**Kick-off: tabletop fruit press**

Households and smallholders with a few vines, berry bushes or apple trees want to press their own juice. We will offer them a hand-turned screw press that stands on a kitchen or garden table. We plan to build 10,000 a year. The factory cost should stay under 45 euros.

What it must do:

- Take at least 3 litres of mash in one filling, inside a cloth bag. The user must be able to fill it without taking the press apart.
- Press the mash with at least 2.5 kN when one hand pushes the handle with 50 N. The other hand steadies the press, or clamps hold it to the table.
- Keep the pressure on when the user lets go, because juice needs pauses to run.
- Survive stronger users: no piece may take a set at 4.5 kN on the mash.
- Cope with mash that is never level, and not twist or tear the bag.
- Let the juice out through an outlet that takes a food hose of 8 mm bore. The clear passage must equal at least a 6 mm bore, however any loose pieces happen to sit.

Limits:

- It is stored on a shelf with 450 mm of headroom.
- The turning handle may sweep a circle of at most 400 mm.
- It weighs at most 7 kg, since it is carried out and put away each time.
- Everything the juice touches must resist fruit acid and comply with EU Regulation 1935/2004 on food contact. It must be open to rinsing with no tool beyond an ordinary spanner.

Layout, materials, processes and suppliers are open. Please show what you weighed at each main choice, and tell me plainly about any target you miss.

## Design

**What the brief means in numbers**

I rate the press at 3 kN on the mash, above the 2.5 kN asked, and check the load path at 4.5 kN. The 400 mm sweep allows a 35 mm knob a centre radius of up to 182 mm. I take 156 mm, so 50 N gives 7.8 Nm. The other hand steadies the crossbeam, with 7.8 Nm / 0.145 m = 54 N at its end, or clamps hold the base's lips.

**Design decisions**

1. **The screw comes from above.** A fixed screw standing up through the mash would need no crossbeam. But bag and vessel would need a hole in the middle, where pulp escapes, and the thread would stand in juice. So the screw runs in a nut overhead and pushes a plate down.

2. **A wide, low basket.** It is 180 mm across and 131.4 mm deep inside: 254 cm² x 13.14 cm = 3.34 L. A 130 mm basket would need 226 mm of depth for 3 L. That raises the stored height from 395 to about 490 mm, over the shelf limit.

3. **The vessel slides out to be filled.** The plate rises 88 mm clear of the basket's rim. The posts leave 230 mm between them for a pot 204 mm across its rim.

4. **A thread that holds itself.** Tr18 x 4 has a lead angle of 4.5 degrees. With a friction coefficient of 0.12 to 0.15, the friction angle is 7 to 9 degrees, so the screw stays put. A two-start thread with 8 mm lead would halve the 55 turns of the full stroke, but with the tip's friction it needs 3.0 to 3.5 Nm per kN, so 50 N might give only 2.2 kN.
   - The thread takes 8 mm x tan(11.6 to 13.4 degrees) = 1.6 to 1.9 Nm per kN, and the tip another 0.7 to 0.9. So 7.8 Nm gives 2.8 to 3.4 kN.
   - At full reach 233 mm of screw stands below the nut. As a free column on its 13.5 mm root it buckles at π²EI/4L² = 14.8 kN.

5. **A plate that stands still on the bag.** Fixed to the screw, the plate would twist the bag. Instead the crowned tip turns on a dished acetal pad in a socket, and the plate can rock 5 degrees. Two M5 screws reach into a neck above the tip. They only lift the plate, and backing them off with an 8 mm spanner frees it for washing. The plate is 6 mm stainless. I estimate first yield at 5 to 6 kN, at the toe of the socket's weld. Strength goes with thickness squared, so 5 mm would yield at 3.5 to 4.2 kN, too early.

6. **A frame of folded sheet, tube and tie rods.** In cast iron, a 5 mm base top alone would weigh 290 x 240 x 5 mm x 7.2 g/cm³ = 2.5 kg, against 1.4 kg for the whole folded base. A fully welded frame is bulky to coat and ship. So two M8 rods on 250 mm centres run inside tube posts, whose sawn length sets the height. Tightened to 9 Nm, each rod holds up to 9 / (0.2 x 0.008) = 5.6 kN. It carries 2.25 kN at the 4.5 kN overload, so the joints stay closed even if the self-locking nut's drag takes half the torque.

7. **A crossbeam boxed round the nut.** Both beams are one channel, 38 x 25 x 3 mm in S355. With the nut's 24 mm hole in its web, an open channel has a section modulus of about 680 mm³. At 4.5 kN it would see 2,250 N x 125 mm / 680 mm³ = 414 MPa, above its yield of 355. A 4 mm plate welded between the legs closes the middle 140 mm. The nut is welded to beam and plate.

8. **A base that carries the pot beside the beam.** The pot is wider than the lower beam, so the sheet must bridge the rest. At 2.5 mm in S355 I estimate first yield at 6.7 kN, but the press would weigh 7.28 kg, over the limit. At 2 mm it keeps (2/2.5)² = 64%, or 4.3 kN, which fails. So the base is 2 mm S420MC, with first yield at 4.3 x 420/355 = 5.1 kN.

9. **An outlet that the basket cannot shut.** The basket stands on 37 embossed feet, 1.8 mm high, and has 200 holes in its wall and 54 in its floor. A loose basket could shut a flush outlet, so the spout reaches 4.2 mm into the pot and its end is slanted 22 degrees. With the basket against its tip, π x 7 mm x 1.82 mm mean gap = 40 mm² stays open, more than the 7 mm bore's 38.5.

10. **Three arms.** The next knob arrives after a third of a turn, where a straight bar makes the hand wait for half. At 50 N the arm's thread root, 8.8 mm across, sees 50 N x 137 mm / 67 mm³ = 102 MPa, modest for C45.

11. **Stainless for the juice, painted steel for the frame.** The cost aim decides this. Basket, pot, spout, plate and socket are 304 and the screw is 420. The frame is powder-coated structural and mild steel, with no castings.

**Making it, at 10,000 a year**

- Base and beams: pierced, cropped and folded, with inside radii of one thickness and holes clear of the bends.
- Nut plate: cropped from strip, welded in, then drilled in line with the crossbeam.
- Posts: sawn square from 20 x 1.5 mm tube.
- Post plugs: cold headed, so no undercuts.
- Screw, nut, hub, socket, spout and pad: turned from bar. The screw's thread needs a run-out at both ends.
- Arms: cut from bright rod and threaded with a die head.
- Pot and basket: deep drawn, with floor radii above eight wall thicknesses, then trimmed, deburred and curled three quarters of a turn at the rim. The wall holes come after the draw.
- Pressure plate: blanked and pierced in one stroke.
- Bought: ball knobs, M8 studding, cap nuts, self-locking nuts, washers, M5 screws and locknuts, spring pin.

**Putting it together**

1. Weld the nut plate into the crossbeam, drill the seat, weld in the nut and chase its thread. Weld the socket to the plate and the spout to the pot. Press the plugs into the posts. Coat or polish.
2. Lay the base on the lower beam. Nest the basket in the pot and stand both on the base.
3. Oil the screw with edible oil, wind it up through the nut and pin the hub on. Fit arms and knobs with thread locker.
4. Press the pad into the socket and push this over the tip. Run each M5 screw in to the neck, back it off half a turn and lock it.
5. Lock the cap nuts on the rods, hang the rods through the crossbeam and slide the posts on.
6. Lower this head on the base, fit washers and nuts from below, and tighten.
7. Run the full stroke.

**Check against the brief**

| Target | Verdict |
|---|---|
| 3 L of mash | Met: 3.34 L |
| Filled without dismantling | Met: the vessel slides out |
| 2.5 kN from 50 N | Met by calculation: 2.8 to 3.4 kN; friction to be tested |
| Holds its pressure | Met by calculation: 4.5 degrees against at least 7 |
| No set at 4.5 kN | To be tested; the lowest estimates are the plate, 5 to 6 kN, and the 2 mm S420MC base, 5.1 kN |
| Uneven mash, bag not twisted or torn | Rocks 5 degrees and swivels; to be tested with fruit. The plate's blanked edge is still drawn sharp and must be rounded, or it may cut the bag |
| 8 mm hose, 6 mm passage | Met: 9 mm spout, 7 mm bore, 38.5 mm² open at worst |
| 450 mm shelf | Met: 395 mm, wound down |
| 400 mm sweep | Met: 347 mm over the knobs |
| 7 kg | Not shown: frame 3.38 + screw and handle 1.17 + plate 1.20 + vessels 1.19 = 6.94 kg. Sheet rolled slightly thick would use up the last 0.06 kg, so before release its thickness tolerance must be set and weight taken off, for instance at the solid hub, and the first presses must be weighed |
| Food contact | Materials chosen for it; compliance to be tested. 304 resists fruit acid; the 420 screw's tip must be soaked in juice, and needs a more resistant grade if it rusts |
| Rinsing | To be tested: pot and basket lift out and an 8 mm spanner frees the plate. The hollow rims curl only three quarters of a turn, so that the cut edge faces the wall, away from the fingers, and the slit is as wide as the curl's inside radius, 2.2 mm or more. Curled through 310 degrees, the basket's rim would open by only 2.2 - 2.8 x sin 40° = 0.4 mm |
| 45 euros | Not costed; painted frame, stock sections and standard parts serve it, but pieces, welding, coating and assembly must be priced at 10,000 a year before the design is released |

Trade-offs I accept, except the thrust, which stays open:

- The 2 mm base saves 0.34 kg against 2.5 mm in S355 and pays for it in strength: first yield is at 5.1 kN instead of 6.7, and it sags about twice as far.
- Nothing limits the thrust, so two hands at full strength can bend the frame, and one hand may bend the plate at 5 kN x 2.3 Nm/kN / 0.156 m = 74 N, or the 2 mm base at 5.1 kN, which takes 75 N. The hub needs a clutch that passes 7.8 Nm but slips below 5 kN x 2.3 Nm/kN = 11.5 Nm. It isn't in the model yet, and its weight must be saved elsewhere.
- Roughly 80 ml of juice stays below the spout until the press is tilted.
- The spout is only 45 mm above the table, so a tall jug must stand below the table's edge.
- With the plate right up, the knobs reach 614 mm.

design.py (build123d, millimetres) builds the pieces and their assembly, and ends with product, the parts list, where each made piece names the folder of its shop programs. Its other words: bodies: what moves as one, the first standing still; joins: how the copies of a body hold; joints: a tree, each at 0 in the pose drawn; stops: copies that meet at the end of a range; order: each copy with the way it comes from, and how far; show: about six seconds of the product at work; yearly: how many are made in a year; spec: the ratings, loads, sizes and flows of such a product; lead: screwed in along its way.

FILE: design.py
from math import radians, sqrt, tan

from build123d import *



# Base, folded from sheet
FRAME_L = 290
BASE_W, BASE_H, BASE_LIP = 240, 32, 13
BASE_T, BASE_BEND = 2, 2

# Crossbeam and lower beam, one section
BEAM_W, BEAM_H = 38, 25
BEAM_T, BEAM_BEND = 3, 3
# The nut plate closes the middle of the crossbeam to a box, and holds the nut's lower end
NUT_PLATE_L, NUT_PLATE_T, NUT_PLATE_SUNK = 140, 4, 3  # sunk between the legs for its fillets

# Posts and tie rods
POST_X, POST_D, POST_L = 125, 20, 268
POST_WALL = 1.5
PLUG_L, PLUG_FLANGE = 8, 2  # a plug in each end centres the post on its rod and spreads the clamp load
PLUG_BORE, PLUG_FUNNEL, PLUG_TIGHT = 8.4, 2.5, 0.1  # the funnel leads the rod in
ROD_D, ROD_L, ROD_HOLE = 8, 305, 9  # M8 studding
ROD_IN_CAP, WASHER_T = 8, 1.6  # the lower nuts lock themselves and are tightened to 9 Nm

# Trapezoidal thread Tr18 x 4 to ISO 2904, 7H/7e, right-handed and self-locking; it and the swivel run in edible oil
SCREW_D, LEAD, THREAD_ANGLE = 18, 4, 30
SCREW_ROOT, NUT_BORE, NUT_ROOT = 13.5, 14, 18.5
ROOT_W = 1.4  # floor of both grooves, with the backlash

# Screw nut
COLLAR_D, COLLAR_H, COLLAR_EDGE = 32, 7, 2.5  # without the weld bead at its foot
NUT_D, NUT_L = 24, 26  # body inside the crossbeam
NUT_MOUTH = 1.5  # countersink at both ends of the thread
SEAT_PLAY = 0.4  # round each piece that is welded in

# Lead screw, from its tip upward. Plain bar, threaded through; the thread is cut, not rolled
TIP_D, TIP_L, CROWN_R = 14, 5, 8  # the plate rocks on the crowned end collar
CENTRE_D, CENTRE_ANGLE = 4, 60  # the lathe's centre hole
NECK_D, NECK_W = 10, 8
THREAD_L = 282
STEM_D, STEM_L = 13.4, 5
HUB_BORE, HUB_DEPTH = 13.5, 20  # the stem stands on the bore's floor
PIN_D, PIN_L, PIN_Z = 5, 35, 12  # spring pin through hub and stem

# Handle
HUB_D, HUB_H = 38, 39
CONE_D, CONE_H = 28, 5  # under the hub
ARMS, ARM_D, ARM_DROP = 3, 10, 15
ARM_THREAD, ARM_PITCH = 11, 1  # M10 x 1 in the hub, run in tight like a stud
TAP_PAST, DRILL_PAST = 2, 4.5  # tap and drill go so far past a tip
KNOB_D, KNOB_R, KNOB_FLAT = 35, 156, 15.5
KNOB_PITCH, KNOB_DEPTH = 1.5, 14  # M10, for a ball knob to DIN 319

# Pressure plate and its swivel
PLATE_D = 176
PLATE_T = 6
SOCKET_D, SOCKET_H = 24, 20
SOCKET_BORE, SOCKET_FLOOR = 15, 4  # clear of the tip all round
DRAIN_D = 5  # at the back of the socket, level with the pad: rinsing water runs through
PAD_T, PAD_DISH, PAD_TIGHT = 2, 4, 0.1  # food-grade acetal, pressed in and dished to the crown
PEG_D = 10  # centres the socket in the plate
KEEPER_D, KEEPER_PITCH = 5, 0.8  # M5 retaining screws
KEEPER_L = 12
KEEPER_GAP, END_PLAY = 0.4, 0.7  # each screw is run in to the neck and backed off half a turn
ROCK = 5  # degrees, on an uneven cake

# Pot and basket: bore, height, floor radius, radius inside the rim
POT_D, POT_H, POT_FLOOR_R, POT_RIM_R = 191, 129, 7.5, 2.5
BASKET_D, BASKET_H, BASKET_RIM_R = 180, 132, 2.2
BASKET_FLOOR_R = 5
POT_WALL, BASKET_WALL = 0.8, 0.6
CURL = 270  # degrees; the cut edge of each rim faces the wall, and rinsing water gets in past it
HOLE_D, HOLES_ROUND = 3, 40
ROW_HEIGHTS = 99, 66, 40, 22, 9  # closer toward the floor, where the pressing ends
# Rings of embossed feet hold the basket's floor off the pot's, and the cake drains through rings of holes between them
FOOT_D, FOOT_H, FOOT_SLOPE = 5, 1.8, 30
FLOOR_RINGS, RING_PITCH, RING_STEP = 3, 25, 6  # each ring has so many feet more than the one inside it

# Spout, for a push-on hose of 8 mm bore
SPOUT_D, SPOUT_BORE, SPOUT_L, SPOUT_Z = 9, 7, 42, 18  # the last juice is poured off by tilting the press, plate down
FLANGE_D, FLANGE_T = 15, 2.5
SPIGOT_L, SPIGOT_SLANT = 5, 22  # the slanted inner end, long side down, holds the loose basket off the bore

PLATE_Z = 123
HANDLE_ANGLE, PLATE_ANGLE, BASKET_ANGLE, CAP_ANGLE = 28, 27, 5, 30

EDGE = 0.5  # broken edges
CHAMFER = 1

# Sizes that follow
POST_Z = BASE_H + PLUG_FLANGE
BEAM_Z = POST_Z + POST_L + PLUG_FLANGE + BEAM_T
NUT_PLATE_W = BEAM_W - 2 * BEAM_T - SEAT_PLAY
PLUG_D = POST_D - 2 * POST_WALL + PLUG_TIGHT
SOCKET_Z = PLATE_Z + PLATE_T
TIP_Z = SOCKET_Z + SOCKET_FLOOR + PAD_T
THREAD_START = TIP_L + NECK_W
THREAD_END = THREAD_START + THREAD_L
SCREW_L = THREAD_END + STEM_L + HUB_DEPTH
CENTRE_DEPTH = CENTRE_D / 2 / tan(radians(CENTRE_ANGLE / 2))
HUB_Z = TIP_Z + THREAD_END + STEM_L
HUB_L = CONE_H + HUB_H
ARM_CORE = ARM_D - ARM_PITCH
ARM_Z = HUB_L - ARM_DROP
ARM_START = HUB_D / 2 - ARM_THREAD
KNOB_START = KNOB_R - KNOB_FLAT
ARM_L = KNOB_START + ARM_THREAD - ARM_START
PAD_D, PAD_H = SOCKET_BORE + PAD_TIGHT, PAD_T + PAD_DISH
DRAIN_Z = SOCKET_FLOOR + PAD_H + DRAIN_D / 2 - EDGE
KEEPER_Z = SOCKET_FLOOR + PAD_T + TIP_L + END_PLAY + KEEPER_D / 2
BASKET_Z = BASE_H + POT_WALL + FOOT_H
SPOUT_Y = -POT_D / 2 - POT_WALL
ARM_ANGLES = [k * 360 / ARMS for k in range(ARMS)]
KEEPER_ANGLES = [PLATE_ANGLE, PLATE_ANGLE + 180]
FEET = [Pos(), *(at for k in range(1, FLOOR_RINGS + 1) for at in PolarLocations(k * RING_PITCH, k * RING_STEP))]
FLOOR_HOLES = [at for k in range(FLOOR_RINGS) for at in PolarLocations((k + 0.5) * RING_PITCH, (2 * k + 1) * RING_STEP)]
PLATE_OVERLAP = BASKET_FLOOR_R - (BASKET_D - PLATE_D) / 2  # the plate's edge lands on the floor's radius
STROKE_UP = BEAM_Z - NUT_L - SOCKET_Z - SOCKET_H
STROKE_DOWN = PLATE_Z - BASKET_Z - BASKET_WALL - BASKET_FLOOR_R + sqrt(BASKET_FLOOR_R**2 - PLATE_OVERLAP**2)
FLANK = tan(radians(THREAD_ANGLE / 2))
DRILL_POINT = tan(radians(90 - 118 / 2))

UP = (Align.CENTER, Align.CENTER, Align.MIN)
DOWN = (Align.CENTER, Align.CENTER, Align.MAX)


def folded(path, thickness, bend):
    """A folded sheet along X, from the corners of its middle line in the YZ plane."""
    with BuildPart() as sheet:
        with BuildSketch(Plane.YZ):
            with BuildLine():
                FilletPolyline(*path, radius=bend + thickness / 2)
            trace(line_width=thickness)
        extrude(amount=FRAME_L / 2, both=True)
        with GridLocations(2 * POST_X, 0, 2, 1):
            Hole(ROD_HOLE / 2)
    return sheet.part


def make_base():
    y, low, high = (BASE_W - BASE_T) / 2, BASE_T / 2, BASE_H - BASE_T / 2
    lip = BASE_W / 2 - BASE_LIP
    return folded([(-lip, low), (-y, low), (-y, high), (y, high), (y, low), (lip, low)], BASE_T, BASE_BEND)


def make_lower_beam():
    y, top = (BEAM_W - BEAM_T) / 2, -BEAM_T / 2
    return folded([(-y, -BEAM_H), (-y, top), (y, top), (y, -BEAM_H)], BEAM_T, BEAM_BEND)


def make_crossbeam():
    channel = make_lower_beam()
    with BuildPart() as beam:
        add(channel)
        Hole(NUT_D / 2)
    return beam.part


def make_nut_plate():
    with BuildPart() as plate:
        Box(NUT_PLATE_L, NUT_PLATE_W, NUT_PLATE_T, align=UP)
        Hole(NUT_D / 2)
    return plate.part


def make_post():
    with BuildPart() as post:
        with BuildSketch():
            Circle(POST_D / 2)
            Circle(POST_D / 2 - POST_WALL, mode=Mode.SUBTRACT)
        extrude(amount=POST_L)
    return post.part


def make_post_plug():
    with BuildPart() as plug:
        Cylinder(PLUG_D / 2, PLUG_L - PLUG_FLANGE, align=UP)
        chamfer(plug.edges().sort_by(Axis.Z)[-1], EDGE)
        Cylinder(POST_D / 2, PLUG_FLANGE, align=DOWN)
        with Locations((0, 0, PLUG_L - PLUG_FLANGE)):
            CounterSinkHole(PLUG_BORE / 2, PLUG_BORE / 2 + PLUG_FUNNEL, counter_sink_angle=90)
    return plug.part


def rod(diameter, length, align):
    with BuildPart() as bar:
        Cylinder(diameter / 2, length, align=align)
        chamfer(bar.edges().filter_by(GeomType.CIRCLE), EDGE)
    return bar.part


def make_arm():
    return rod(ARM_D, ARM_L, UP)


def groove_turn(root_d, depth):
    """One turn of the thread's groove, starting on +X at z = 0; it opens outward if depth is positive."""
    root, mouth, half = root_d / 2, root_d / 2 + depth, ROOT_W / 2
    wide = half + abs(depth) * FLANK
    with BuildPart() as groove:
        with BuildLine() as path:
            Helix(LEAD, LEAD, root)
        with BuildSketch(Plane.XZ):
            Polygon((root, -half), (mouth, -wide), (mouth, wide), (root, half), align=None)
        sweep(path=path.line, is_frenet=True)
    return groove.part


def make_lead_screw():
    groove = groove_turn(SCREW_ROOT, (SCREW_D - SCREW_ROOT) / 2 + EDGE)
    tip, neck, crest, stem = TIP_D / 2, NECK_D / 2, SCREW_D / 2, STEM_D / 2
    with BuildPart() as screw:
        with BuildSketch(Plane.XZ):  # end collar, neck, threaded length and stem
            Polygon((0, CENTRE_DEPTH), (CENTRE_D / 2, 0), (tip, 0), (tip, TIP_L), (neck, TIP_L), (neck, THREAD_START),
                    (crest, THREAD_START + crest - neck), (crest, THREAD_END - crest + stem), (stem, THREAD_END),
                    (stem, SCREW_L - EDGE), (stem - EDGE, SCREW_L), (0, SCREW_L), align=None)
            with BuildSketch(mode=Mode.INTERSECT):  # crown
                with Locations((0, CROWN_R)):
                    Circle(CROWN_R)
                    Rectangle(SCREW_D, SCREW_L, align=(Align.MIN, Align.MIN))
        revolve(axis=Axis.Z)
        with Locations(*[(0, 0, THREAD_START + z) for z in range(-LEAD, THREAD_L + LEAD, LEAD)]):
            add(groove, mode=Mode.SUBTRACT)
        with Locations(Plane.YZ.shift_origin((0, 0, SCREW_L - HUB_DEPTH + PIN_Z))):
            Hole(PIN_D / 2)
    return screw.part


def make_screw_nut():
    groove = groove_turn(NUT_ROOT, (NUT_BORE - NUT_ROOT) / 2 - EDGE)
    phase = (TIP_Z + THREAD_START + LEAD / 2 - BEAM_Z + NUT_L) % LEAD  # half a lead off the screw's groove
    with BuildPart() as nut:
        Cylinder(COLLAR_D / 2, COLLAR_H, align=UP)
        fillet(nut.edges().sort_by(Axis.Z)[-1], COLLAR_EDGE)
        Cylinder((NUT_D - SEAT_PLAY) / 2, NUT_L, align=DOWN)
        chamfer(nut.edges().sort_by(Axis.Z)[0], EDGE)
        Hole(NUT_BORE / 2)
        chamfer(nut.edges(Select.LAST).filter_by(GeomType.CIRCLE), NUT_MOUTH)
        with Locations(*[(0, 0, z + phase) for z in range(-NUT_L - 2 * LEAD, COLLAR_H + LEAD, LEAD)]):
            add(groove, mode=Mode.SUBTRACT)
    return nut.part


def tapped_hole():
    """A blind M10 x 1 hole along +Z, for an arm's end."""
    tapped, drilled, core = ARM_THREAD + TAP_PAST, ARM_THREAD + DRILL_PAST, ARM_CORE / 2
    with BuildPart() as hole:
        with BuildSketch(Plane.XZ):
            Polygon((0, 0), (ARM_D / 2 + EDGE, 0), (ARM_D / 2, EDGE), (ARM_D / 2, tapped), (core, tapped), (core, drilled),
                    (0, drilled + core * DRILL_POINT), align=None)
        revolve(axis=Axis.Z)
    return hole.part


def make_hub():
    hole = tapped_hole()
    bore, r = HUB_BORE / 2, HUB_D / 2
    with BuildPart() as hub:
        with BuildSketch(Plane.XZ):
            Polygon((0, HUB_DEPTH), (bore, HUB_DEPTH), (bore, 0), (CONE_D / 2 - CONE_H, 0), (CONE_D / 2, CONE_H),
                    (r - CHAMFER, CONE_H), (r, CONE_H + CHAMFER), (r, HUB_L - CHAMFER), (r - CHAMFER, HUB_L),
                    (0, HUB_L), align=None)
        revolve(axis=Axis.Z)
        with Locations((0, 0, ARM_Z)), PolarLocations(r, ARMS):
            add(hole, rotation=(0, -90, 0), mode=Mode.SUBTRACT)
        with Locations(Plane.YZ.shift_origin((0, 0, PIN_Z))):
            Hole(PIN_D / 2)
    return hub.part


def make_plate():
    with BuildPart() as plate:
        Cylinder(PLATE_D / 2, PLATE_T, align=UP)
        Hole(PEG_D / 2)
    return plate.part


def make_socket():
    with BuildPart() as socket:
        Cylinder(SOCKET_D / 2, SOCKET_H, align=UP)
        chamfer(socket.edges().sort_by(Axis.Z)[-1], EDGE)
        Cylinder((PEG_D - SEAT_PLAY) / 2, PLATE_T, align=DOWN)
        with Locations((0, 0, SOCKET_H)):
            Hole(SOCKET_BORE / 2, SOCKET_H - SOCKET_FLOOR)
        with Locations(Plane.YZ.shift_origin((0, 0, KEEPER_Z))):
            Hole(KEEPER_D / 2)
        with BuildSketch(Plane.XZ), Locations((0, DRAIN_Z)):
            Circle(DRAIN_D / 2)
        extrude(amount=-SOCKET_D, mode=Mode.SUBTRACT)
    return socket.part


def make_thrust_pad():
    with BuildPart() as pad:
        Cylinder(PAD_D / 2, PAD_H, align=UP)
        chamfer(pad.edges().sort_by(Axis.Z)[0], EDGE)
        with Locations((0, 0, PAD_T)):
            Sphere(CROWN_R, align=UP, mode=Mode.SUBTRACT)
            Cylinder(CENTRE_D / 2, PAD_DISH, align=UP, mode=Mode.SUBTRACT)
    return pad.part


def vessel(bore, height, wall, floor_r, rim_r):
    """A drawn cup whose rim is curled outward and under."""
    r, roll = bore / 2, rim_r + wall
    centre = (r + roll, height - roll)
    with BuildPart() as cup:
        with BuildSketch(Plane.XZ):
            with BuildLine():
                inside = FilletPolyline((0, wall), (r, wall), (r, centre[1]), radius=floor_r)
                outside = FilletPolyline((0, 0), (r + wall, 0), (r + wall, centre[1]), radius=floor_r + wall)
                over = CenterArc(centre, roll, 180, -CURL)
                under = CenterArc(centre, rim_r, 180, -CURL)
                Line(over @ 1, under @ 1)
                Line(inside @ 0, outside @ 0)
            make_face()
        revolve(axis=Axis.Z)
    return cup.part


def make_pot():
    cup = vessel(POT_D, POT_H, POT_WALL, POT_FLOOR_R, POT_RIM_R)
    with BuildPart() as pot:
        add(cup)
        with BuildSketch(Plane.XZ), Locations((0, SPOUT_Z)):
            Circle((SPOUT_D + SEAT_PLAY) / 2)
        extrude(amount=POT_D, mode=Mode.SUBTRACT)
    return pot.part


def basket_shell():
    """The basket before it is pierced."""
    cup = vessel(BASKET_D, BASKET_H, BASKET_WALL, BASKET_FLOOR_R, BASKET_RIM_R)
    root = FOOT_D / 2 + FOOT_H / tan(radians(FOOT_SLOPE))
    with BuildPart() as shell:
        add(cup)
        with Locations(*FEET):
            Cone(FOOT_D / 2, root, FOOT_H, align=DOWN)
            with Locations((0, 0, BASKET_WALL)):
                Cone(FOOT_D / 2, root, FOOT_H, align=DOWN, mode=Mode.SUBTRACT)
    return shell.part


def make_basket():
    shell = basket_shell()
    with BuildPart() as basket:
        add(shell)
        with Locations(*[(0, 0, z) for z in ROW_HEIGHTS]), PolarLocations(BASKET_D / 2, HOLES_ROUND):
            Cylinder(HOLE_D / 2, 4 * BASKET_WALL, rotation=(0, 90, 0), mode=Mode.SUBTRACT)
        with Locations(*FLOOR_HOLES):
            Hole(HOLE_D / 2)
    return basket.part


def make_spout():
    with BuildPart() as spout:
        Cylinder(SPOUT_D / 2, SPOUT_L, align=UP)
        Cylinder(SPOUT_D / 2, SPIGOT_L, align=DOWN)
        split(bisect_by=Plane(Pos(0, -SPOUT_D / 2, -SPIGOT_L) * Rot(SPIGOT_SLANT, 0, 0)))
        Cylinder(FLANGE_D / 2, FLANGE_T, align=UP)
        chamfer(spout.faces().filter_by(Plane.XY).sort_by(Axis.Z)[-2].outer_wire().edges(), CHAMFER)
        Hole(SPOUT_BORE / 2)
    return spout.part


# Bought parts
def hexagon(flats, height, bore=0):
    with BuildPart() as nut:
        with BuildSketch():
            RegularPolygon(flats / 2, 6, major_radius=False)
        extrude(amount=height)
        with BuildPart(mode=Mode.INTERSECT) as corners:
            Cylinder(0.6 * flats, height, align=UP)
            chamfer(corners.edges().filter_by(GeomType.CIRCLE), 0.09 * flats)
        if bore:
            Hole(bore / 2)
    return nut.part


def make_cap_nut():  # DIN 1587 M8
    flats, hex_h, dome_d, height, depth = 13, 6.4, 12.3, 16, 9.6
    body = hexagon(flats, hex_h)
    with BuildPart() as nut:
        add(body)
        Cylinder(dome_d / 2, height - dome_d / 2, align=UP)
        with Locations((0, 0, height - dome_d / 2)):
            Sphere(dome_d / 2)
        Cylinder(ROD_D / 2, depth, align=UP, mode=Mode.SUBTRACT)
    return nut.part


def make_frame_nut():  # ISO 7040 M8
    flats, hex_h, ring_d, height = 13, 6.8, 12.2, 9.2
    body = hexagon(flats, hex_h)
    with BuildPart() as nut:
        add(body)
        Cylinder(ring_d / 2, height, align=UP)
        chamfer(nut.edges().sort_by(Axis.Z)[-1], CHAMFER)
        Hole(ROD_D / 2)
    return nut.part


def make_tie_rod():  # DIN 976 M8
    return rod(ROD_D, ROD_L, DOWN)


def make_knob():  # DIN 319, M10
    with BuildPart() as knob:
        with Locations((0, 0, KNOB_FLAT)):
            Sphere(KNOB_D / 2)
        split(bisect_by=Plane.XY)
        Cylinder(ARM_D / 2, KNOB_DEPTH, align=UP, mode=Mode.SUBTRACT)
    return knob.part


def make_washer():  # ISO 7089 M8
    with BuildPart() as washer:
        Cylinder(16 / 2, WASHER_T, align=UP)
        Hole(8.4 / 2)
    return washer.part


def make_locknut():  # ISO 4035 M5
    return hexagon(8, 2.5, KEEPER_D)


def make_retaining_screw():  # ISO 4017 M5 x 12
    head = hexagon(8, 3.5)
    with BuildPart() as screw:
        add(head)
        Cylinder(KEEPER_D / 2, KEEPER_L, align=DOWN)
        chamfer(screw.edges().sort_by(Axis.Z)[0], EDGE)
    return screw.part


def make_spring_pin():  # ISO 8752 5 x 35, as fitted
    wall, slit = 1, 0.5
    with BuildPart() as pin:
        Cylinder(PIN_D / 2, PIN_L)
        chamfer(pin.edges().filter_by(GeomType.CIRCLE), EDGE)
        Hole(PIN_D / 2 - wall)
        Box(PIN_D, slit, PIN_L, align=(Align.MIN, Align.CENTER, Align.CENTER), mode=Mode.SUBTRACT)
    return pin.part

if __name__ == "__main__":
    post, tie_rod, cap_nut, washer, frame_nut = make_post(), make_tie_rod(), make_cap_nut(), make_washer(), make_frame_nut()
    plug, arm, knob = make_post_plug(), make_arm(), make_knob()
    keeper, locknut = make_retaining_screw(), make_locknut()
    sides = [Pos(-POST_X, 0, 0), Pos(POST_X, 0, 0)]
    under_beam = Pos(0, 0, BASE_H - BASE_T - BEAM_T) * Rot(180, 0, 0)
    post_ends = [Pos(0, 0, POST_Z), Pos(0, 0, POST_Z + POST_L) * Rot(180, 0, 0)]
    handle = Rot(0, 0, HANDLE_ANGLE)
    spokes = [Pos(0, 0, HUB_Z + ARM_Z) * Rot(0, 0, HANDLE_ANGLE + angle) * Rot(0, 90, 0) for angle in ARM_ANGLES]
    keepers = [Pos(0, 0, SOCKET_Z + KEEPER_Z) * Rot(0, 0, angle) * Rot(0, 90, 0) for angle in KEEPER_ANGLES]
    assembly = Compound(children=[
        Pos(0, 0, 0) * make_base(),  # Base-1
        Pos(0, 0, BASE_H - BASE_T) * make_lower_beam(),  # Lower beam-1
        Pos(0, 0, BEAM_Z) * make_crossbeam(),  # Crossbeam-1
        Pos(0, 0, BEAM_Z - BEAM_H + NUT_PLATE_SUNK) * make_nut_plate(),  # Nut plate-1
        Pos(0, 0, BEAM_Z) * handle * make_screw_nut(),  # Screw nut-1
        *[side * Pos(0, 0, POST_Z) * post for side in sides],  # Post
        *[side * end * plug for side in sides for end in post_ends],  # Post plug
        *[side * Pos(0, 0, BEAM_Z + ROD_IN_CAP) * tie_rod for side in sides],  # Tie rod
        *[side * Pos(0, 0, BEAM_Z) * Rot(0, 0, CAP_ANGLE) * cap_nut for side in sides],  # Cap nut
        *[side * under_beam * washer for side in sides],  # Washer
        *[side * under_beam * Pos(0, 0, WASHER_T) * frame_nut for side in sides],  # Frame nut
        Pos(0, 0, TIP_Z) * handle * make_lead_screw(),  # Lead screw-1
        Pos(0, 0, HUB_Z) * handle * make_hub(),  # Hub-1
        Pos(0, 0, HUB_Z + PIN_Z) * handle * Rot(0, 90, 0) * make_spring_pin(),  # Spring pin-1
        *[spoke * Pos(0, 0, ARM_START) * arm for spoke in spokes],  # Arm
        *[spoke * Pos(0, 0, KNOB_START) * knob for spoke in spokes],  # Knob
        Pos(0, 0, PLATE_Z) * make_plate(),  # Plate-1
        Pos(0, 0, SOCKET_Z) * Rot(0, 0, PLATE_ANGLE) * make_socket(),  # Socket-1
        Pos(0, 0, SOCKET_Z + SOCKET_FLOOR) * make_thrust_pad(),  # Thrust pad-1
        *[place * Pos(0, 0, NECK_D / 2 + KEEPER_GAP + KEEPER_L) * keeper for place in keepers],  # Retaining screw
        *[place * Pos(0, 0, SOCKET_D / 2) * locknut for place in keepers],  # Locknut
        Pos(0, 0, BASE_H) * make_pot(),  # Pot-1
        Pos(0, SPOUT_Y, BASE_H + SPOUT_Z) * Rot(90, 0, 0) * make_spout(),  # Spout-1
        Pos(0, 0, BASKET_Z) * Rot(0, 0, BASKET_ANGLE) * make_basket(),  # Basket-1
    ])


def copies(name, count):
    return [f"{name}-{k + 1}" for k in range(count)]


def polar(radius, angle, z=0):
    return tuple(Vector(radius, 0, z).rotate(Axis.Z, angle))


def thread(male, d, pitch, start, end):
    return {"male": male, "d": d, "pitch": pitch, "from": start, "to": end}

def turns(millimetres):
    """Degrees of the handle for so much travel of the plate."""
    return millimetres / LEAD * 360


# Rating: newtons on one knob, and on the cake. The other hand steadies the crossbeam, or clamps hold the base's lips.
PUSH, THRUST = 50, 3000
LIFT, SQUEEZE = 15 * LEAD, 13 * LEAD  # the plate clear of the rim, and down on a spent cake
PAINT = "#c2c3ce paint"
SPINDLE = ["Lead screw-1", "Hub-1", "Spring pin-1", *copies("Arm", ARMS), *copies("Knob", ARMS)]
PLATE = ["Plate-1", "Socket-1", "Thrust pad-1", *copies("Retaining screw", 2), *copies("Locknut", 2)]
ARM_WAYS = [polar(1, HANDLE_ANGLE + angle) for angle in ARM_ANGLES]
KEEPER_WAYS = [polar(1, angle) for angle in KEEPER_ANGLES]
ABOVE, BELOW, FRONT = [0, 0, 1], [0, 0, -1], [0, -1, 0]
product = {
    "name": "Screw fruit press, 3.38 L",
    "yearly": 10000,
    "pieces": {
        "Base": {"folder": "base", "material": "structural steel S420MC", "finish": PAINT},
        "Lower beam": {"folder": "lower_beam", "material": "structural steel S355", "finish": PAINT},
        "Crossbeam": {"folder": "crossbeam", "material": "structural steel S355", "finish": PAINT},
        "Nut plate": {"folder": "nut_plate", "material": "structural steel S355", "finish": PAINT},
        "Screw nut": {"folder": "screw_nut", "material": "mild steel S235", "finish": PAINT},
        "Post": {"folder": "post", "material": "mild steel S235", "finish": PAINT},
        "Post plug": {"folder": "post_plug", "material": "cold-heading steel C10C", "finish": PAINT},
        "Lead screw": {"folder": "lead_screw", "material": "stainless steel 420", "finish": "stainless steel"},
        "Hub": {"folder": "hub", "material": "free-cutting steel 11SMnPb30", "finish": "zinc steel",
                "threads": [thread(False, ARM_D, ARM_PITCH, polar(HUB_D / 2, angle, ARM_Z), polar(ARM_START - TAP_PAST, angle, ARM_Z))
                            for angle in ARM_ANGLES]},
        "Arm": {"folder": "arm", "material": "steel C45", "finish": "chrome",
                "threads": [thread(True, ARM_D, ARM_PITCH, (0, 0, 0), (0, 0, ARM_THREAD)),
                            thread(True, ARM_D, KNOB_PITCH, (0, 0, ARM_L - ARM_THREAD), (0, 0, ARM_L))]},
        "Plate": {"folder": "plate", "material": "stainless steel 304", "finish": "stainless steel"},
        "Socket": {"folder": "socket", "material": "stainless steel 304", "finish": "stainless steel"},
        "Thrust pad": {"folder": "thrust_pad", "material": "acetal (POM)", "finish": "white plastic"},
        "Pot": {"folder": "pot", "material": "stainless steel 304", "finish": "polished stainless steel"},
        "Spout": {"folder": "spout", "material": "stainless steel 304", "finish": "polished stainless steel"},
        "Basket": {"folder": "basket", "material": "stainless steel 304", "finish": "polished stainless steel"},
        "Spring pin": {"bought": "ISO 8752 spring pin 5 x 35", "material": "stainless spring steel 301", "finish": "stainless steel", "grams": 3},
        "Knob": {"bought": "DIN 319 ball knob 35, M10, with threaded bush", "material": "bakelite", "finish": "black plastic", "grams": 40,
                 "threads": [thread(False, ARM_D, KNOB_PITCH, (0, 0, 0), (0, 0, KNOB_DEPTH))]},
        "Tie rod": {"bought": f"ROD M{ROD_D}x{ROD_L}"},
        "Cap nut": {"bought": "DIN1587 M8"},
        "Frame nut": {"bought": "ISO7040 M8"},
        "Washer": {"bought": "ISO7089 M8"},
        "Retaining screw": {"bought": f"ISO4017 M{KEEPER_D}x{KEEPER_L}", "material": "stainless steel 304"},
        "Locknut": {"bought": "ISO4035 M5", "material": "stainless steel 304"},
    },
    "bodies": {"frame": ["Base-1"], "spindle": SPINDLE, "plate": PLATE},
    "joins": [
        ["Nut plate-1", "Crossbeam-1", "weld"],  # MIG fillets from below, along both legs
        ["Screw nut-1", "Crossbeam-1", "weld"],  # MIG fillet all round the collar
        ["Screw nut-1", "Nut plate-1", "weld"],  # MIG fillet all round, from below
        *[[plug, f"Post-{k // 2 + 1}", "press"] for k, plug in enumerate(copies("Post plug", 4))],  # knurled, coated with the post
        *[[nut, tie, "glue"] for nut, tie in zip(copies("Cap nut", 2), copies("Tie rod", 2))],  # thread locker
        ["Spring pin-1", "Hub-1", "press"],  # 5.4 across when free, it springs open in both drilled holes
        ["Spring pin-1", "Lead screw-1", "press"],
        ["Socket-1", "Plate-1", "weld"],  # TIG fillet above, the peg sealed from below
        ["Thrust pad-1", "Socket-1", "press"],
        ["Spout-1", "Pot-1", "weld"],  # TIG, tight all round
        *[[arm, "Hub-1", "glue"] for arm in copies("Arm", ARMS)],  # thread locker
        *[[arm, knob, "glue"] for arm, knob in zip(copies("Arm", ARMS), copies("Knob", ARMS))],  # thread locker
        ["Pot-1", "Base-1", "rests"],
        ["Basket-1", "Pot-1", "rests"],
    ],
    "joints": [
        {"name": "feed", "type": "screw", "on": "frame", "moves": "spindle", "at": [0, 0, BEAM_Z], "axis": ABOVE,
         "pitch": LEAD, "range": [-turns(STROKE_DOWN), turns(STROKE_UP)]},
        {"name": "swivel", "type": "ball", "on": "spindle", "moves": "plate", "at": [0, 0, TIP_Z + CROWN_R], "axis": ABOVE,
         "range": [-ROCK, ROCK]},
    ],
    "stops": [
        {"joint": "feed", "at": -turns(STROKE_DOWN), "between": ["Plate-1", "Basket-1"]},
        {"joint": "feed", "at": turns(STROKE_UP), "between": ["Socket-1", "Screw nut-1"]},
    ],
    "order": [
        {"put": ["Lower beam-1"]},
        {"put": ["Base-1"], "from": ABOVE, "travel": 40},
        {"group": "vessel", "steps": [{"put": ["Pot-1"]}, {"put": ["Spout-1"], "from": FRONT, "travel": 10},
                                      {"put": ["Basket-1"], "from": ABOVE, "travel": BASKET_H}]},
        {"put": ["@vessel"], "from": FRONT, "travel": BASE_W},
        {"group": "plate", "steps": [{"put": ["Plate-1"]}, {"put": ["Socket-1"], "from": ABOVE, "travel": 10},
                                     {"put": ["Thrust pad-1"], "from": ABOVE, "travel": SOCKET_H}]},
        {"group": "head", "steps": [
            {"put": ["Crossbeam-1"]},
            {"put": ["Nut plate-1"], "from": BELOW, "travel": 10},  # welded, then the nut's seat is drilled through both
            {"put": ["Screw nut-1"], "from": ABOVE, "travel": 30},  # welded, the thread chased with a tap, then masked for the coat
            {"put": ["Lead screw-1"], "from": BELOW, "travel": TIP_Z + SCREW_L - BEAM_Z + NUT_L + LEAD, "lead": LEAD, "at": [0, 0, BEAM_Z]},
            {"put": ["Hub-1"], "from": ABOVE, "travel": 25},
            {"put": ["Spring pin-1"], "from": ARM_WAYS[0], "travel": HUB_D},
            *[step for k, way in enumerate(ARM_WAYS, 1) for step in (
                {"put": [f"Arm-{k}"], "from": way, "travel": 15},
                {"put": [f"Knob-{k}"], "from": way, "travel": 15})],
            {"put": ["@plate"], "from": BELOW, "travel": 20},
            *[step for k, way in enumerate(KEEPER_WAYS, 1) for step in (
                {"group": f"keeper {k}", "steps": [{"put": [f"Retaining screw-{k}"]},
                                                   {"put": [f"Locknut-{k}"], "from": [-v for v in way], "travel": 10}]},
                {"put": [f"@keeper {k}"], "from": way, "travel": 10})],
            *[step for k in (1, 2) for step in (
                {"group": f"tie {k}", "steps": [{"put": [f"Tie rod-{k}"]}, {"put": [f"Cap nut-{k}"], "from": ABOVE, "travel": 15}]},
                {"put": [f"@tie {k}"], "from": ABOVE, "travel": ROD_L},
                {"group": f"post {k}", "steps": [{"put": [f"Post-{k}"]}, {"put": [f"Post plug-{2 * k - 1}"], "from": BELOW, "travel": 10},
                                                 {"put": [f"Post plug-{2 * k}"], "from": ABOVE, "travel": 10}]},
                {"put": [f"@post {k}"], "from": BELOW, "travel": ROD_L})]]},
        {"put": ["@head"], "from": ABOVE, "travel": LIFT},
        {"put": copies("Washer", 2), "from": BELOW, "travel": 20},
        {"put": copies("Frame nut", 2), "from": BELOW, "travel": 20},
    ],
    "spec": {
        "work": [{"drive": "feed", "by": "hand", "out": "feed", "travel": STROKE_UP + STROKE_DOWN, "newtons": THRUST}],  # at the plate
        "loads": [{"on": "Plate-1", "newtons": THRUST, "way": ABOVE, "at": [0, 0, PLATE_Z]},
                  {"on": "Knob-1", "newtons": PUSH, "way": polar(1, HANDLE_ANGLE - 90)}],
        "flows": [{"of": "juice", "bore": HOLE_D, "in": [BASKET_D / 4, 0, BASKET_Z + BASKET_H / 3],
                   "out": [0, SPOUT_Y - SPOUT_L + 2, BASE_H + SPOUT_Z]}],
    },
    "show": [
        {"move": {"feed": turns(LIFT)}, "seconds": 1.5},
        {"move": {"feed": 0}, "seconds": 1.5},
        {"move": {"feed": -turns(SQUEEZE), "swivel.turn": turns(SQUEEZE)}, "seconds": 2.5},
        {"move": {"feed": 0, "swivel.turn": 0}, "seconds": 1},
    ],
}
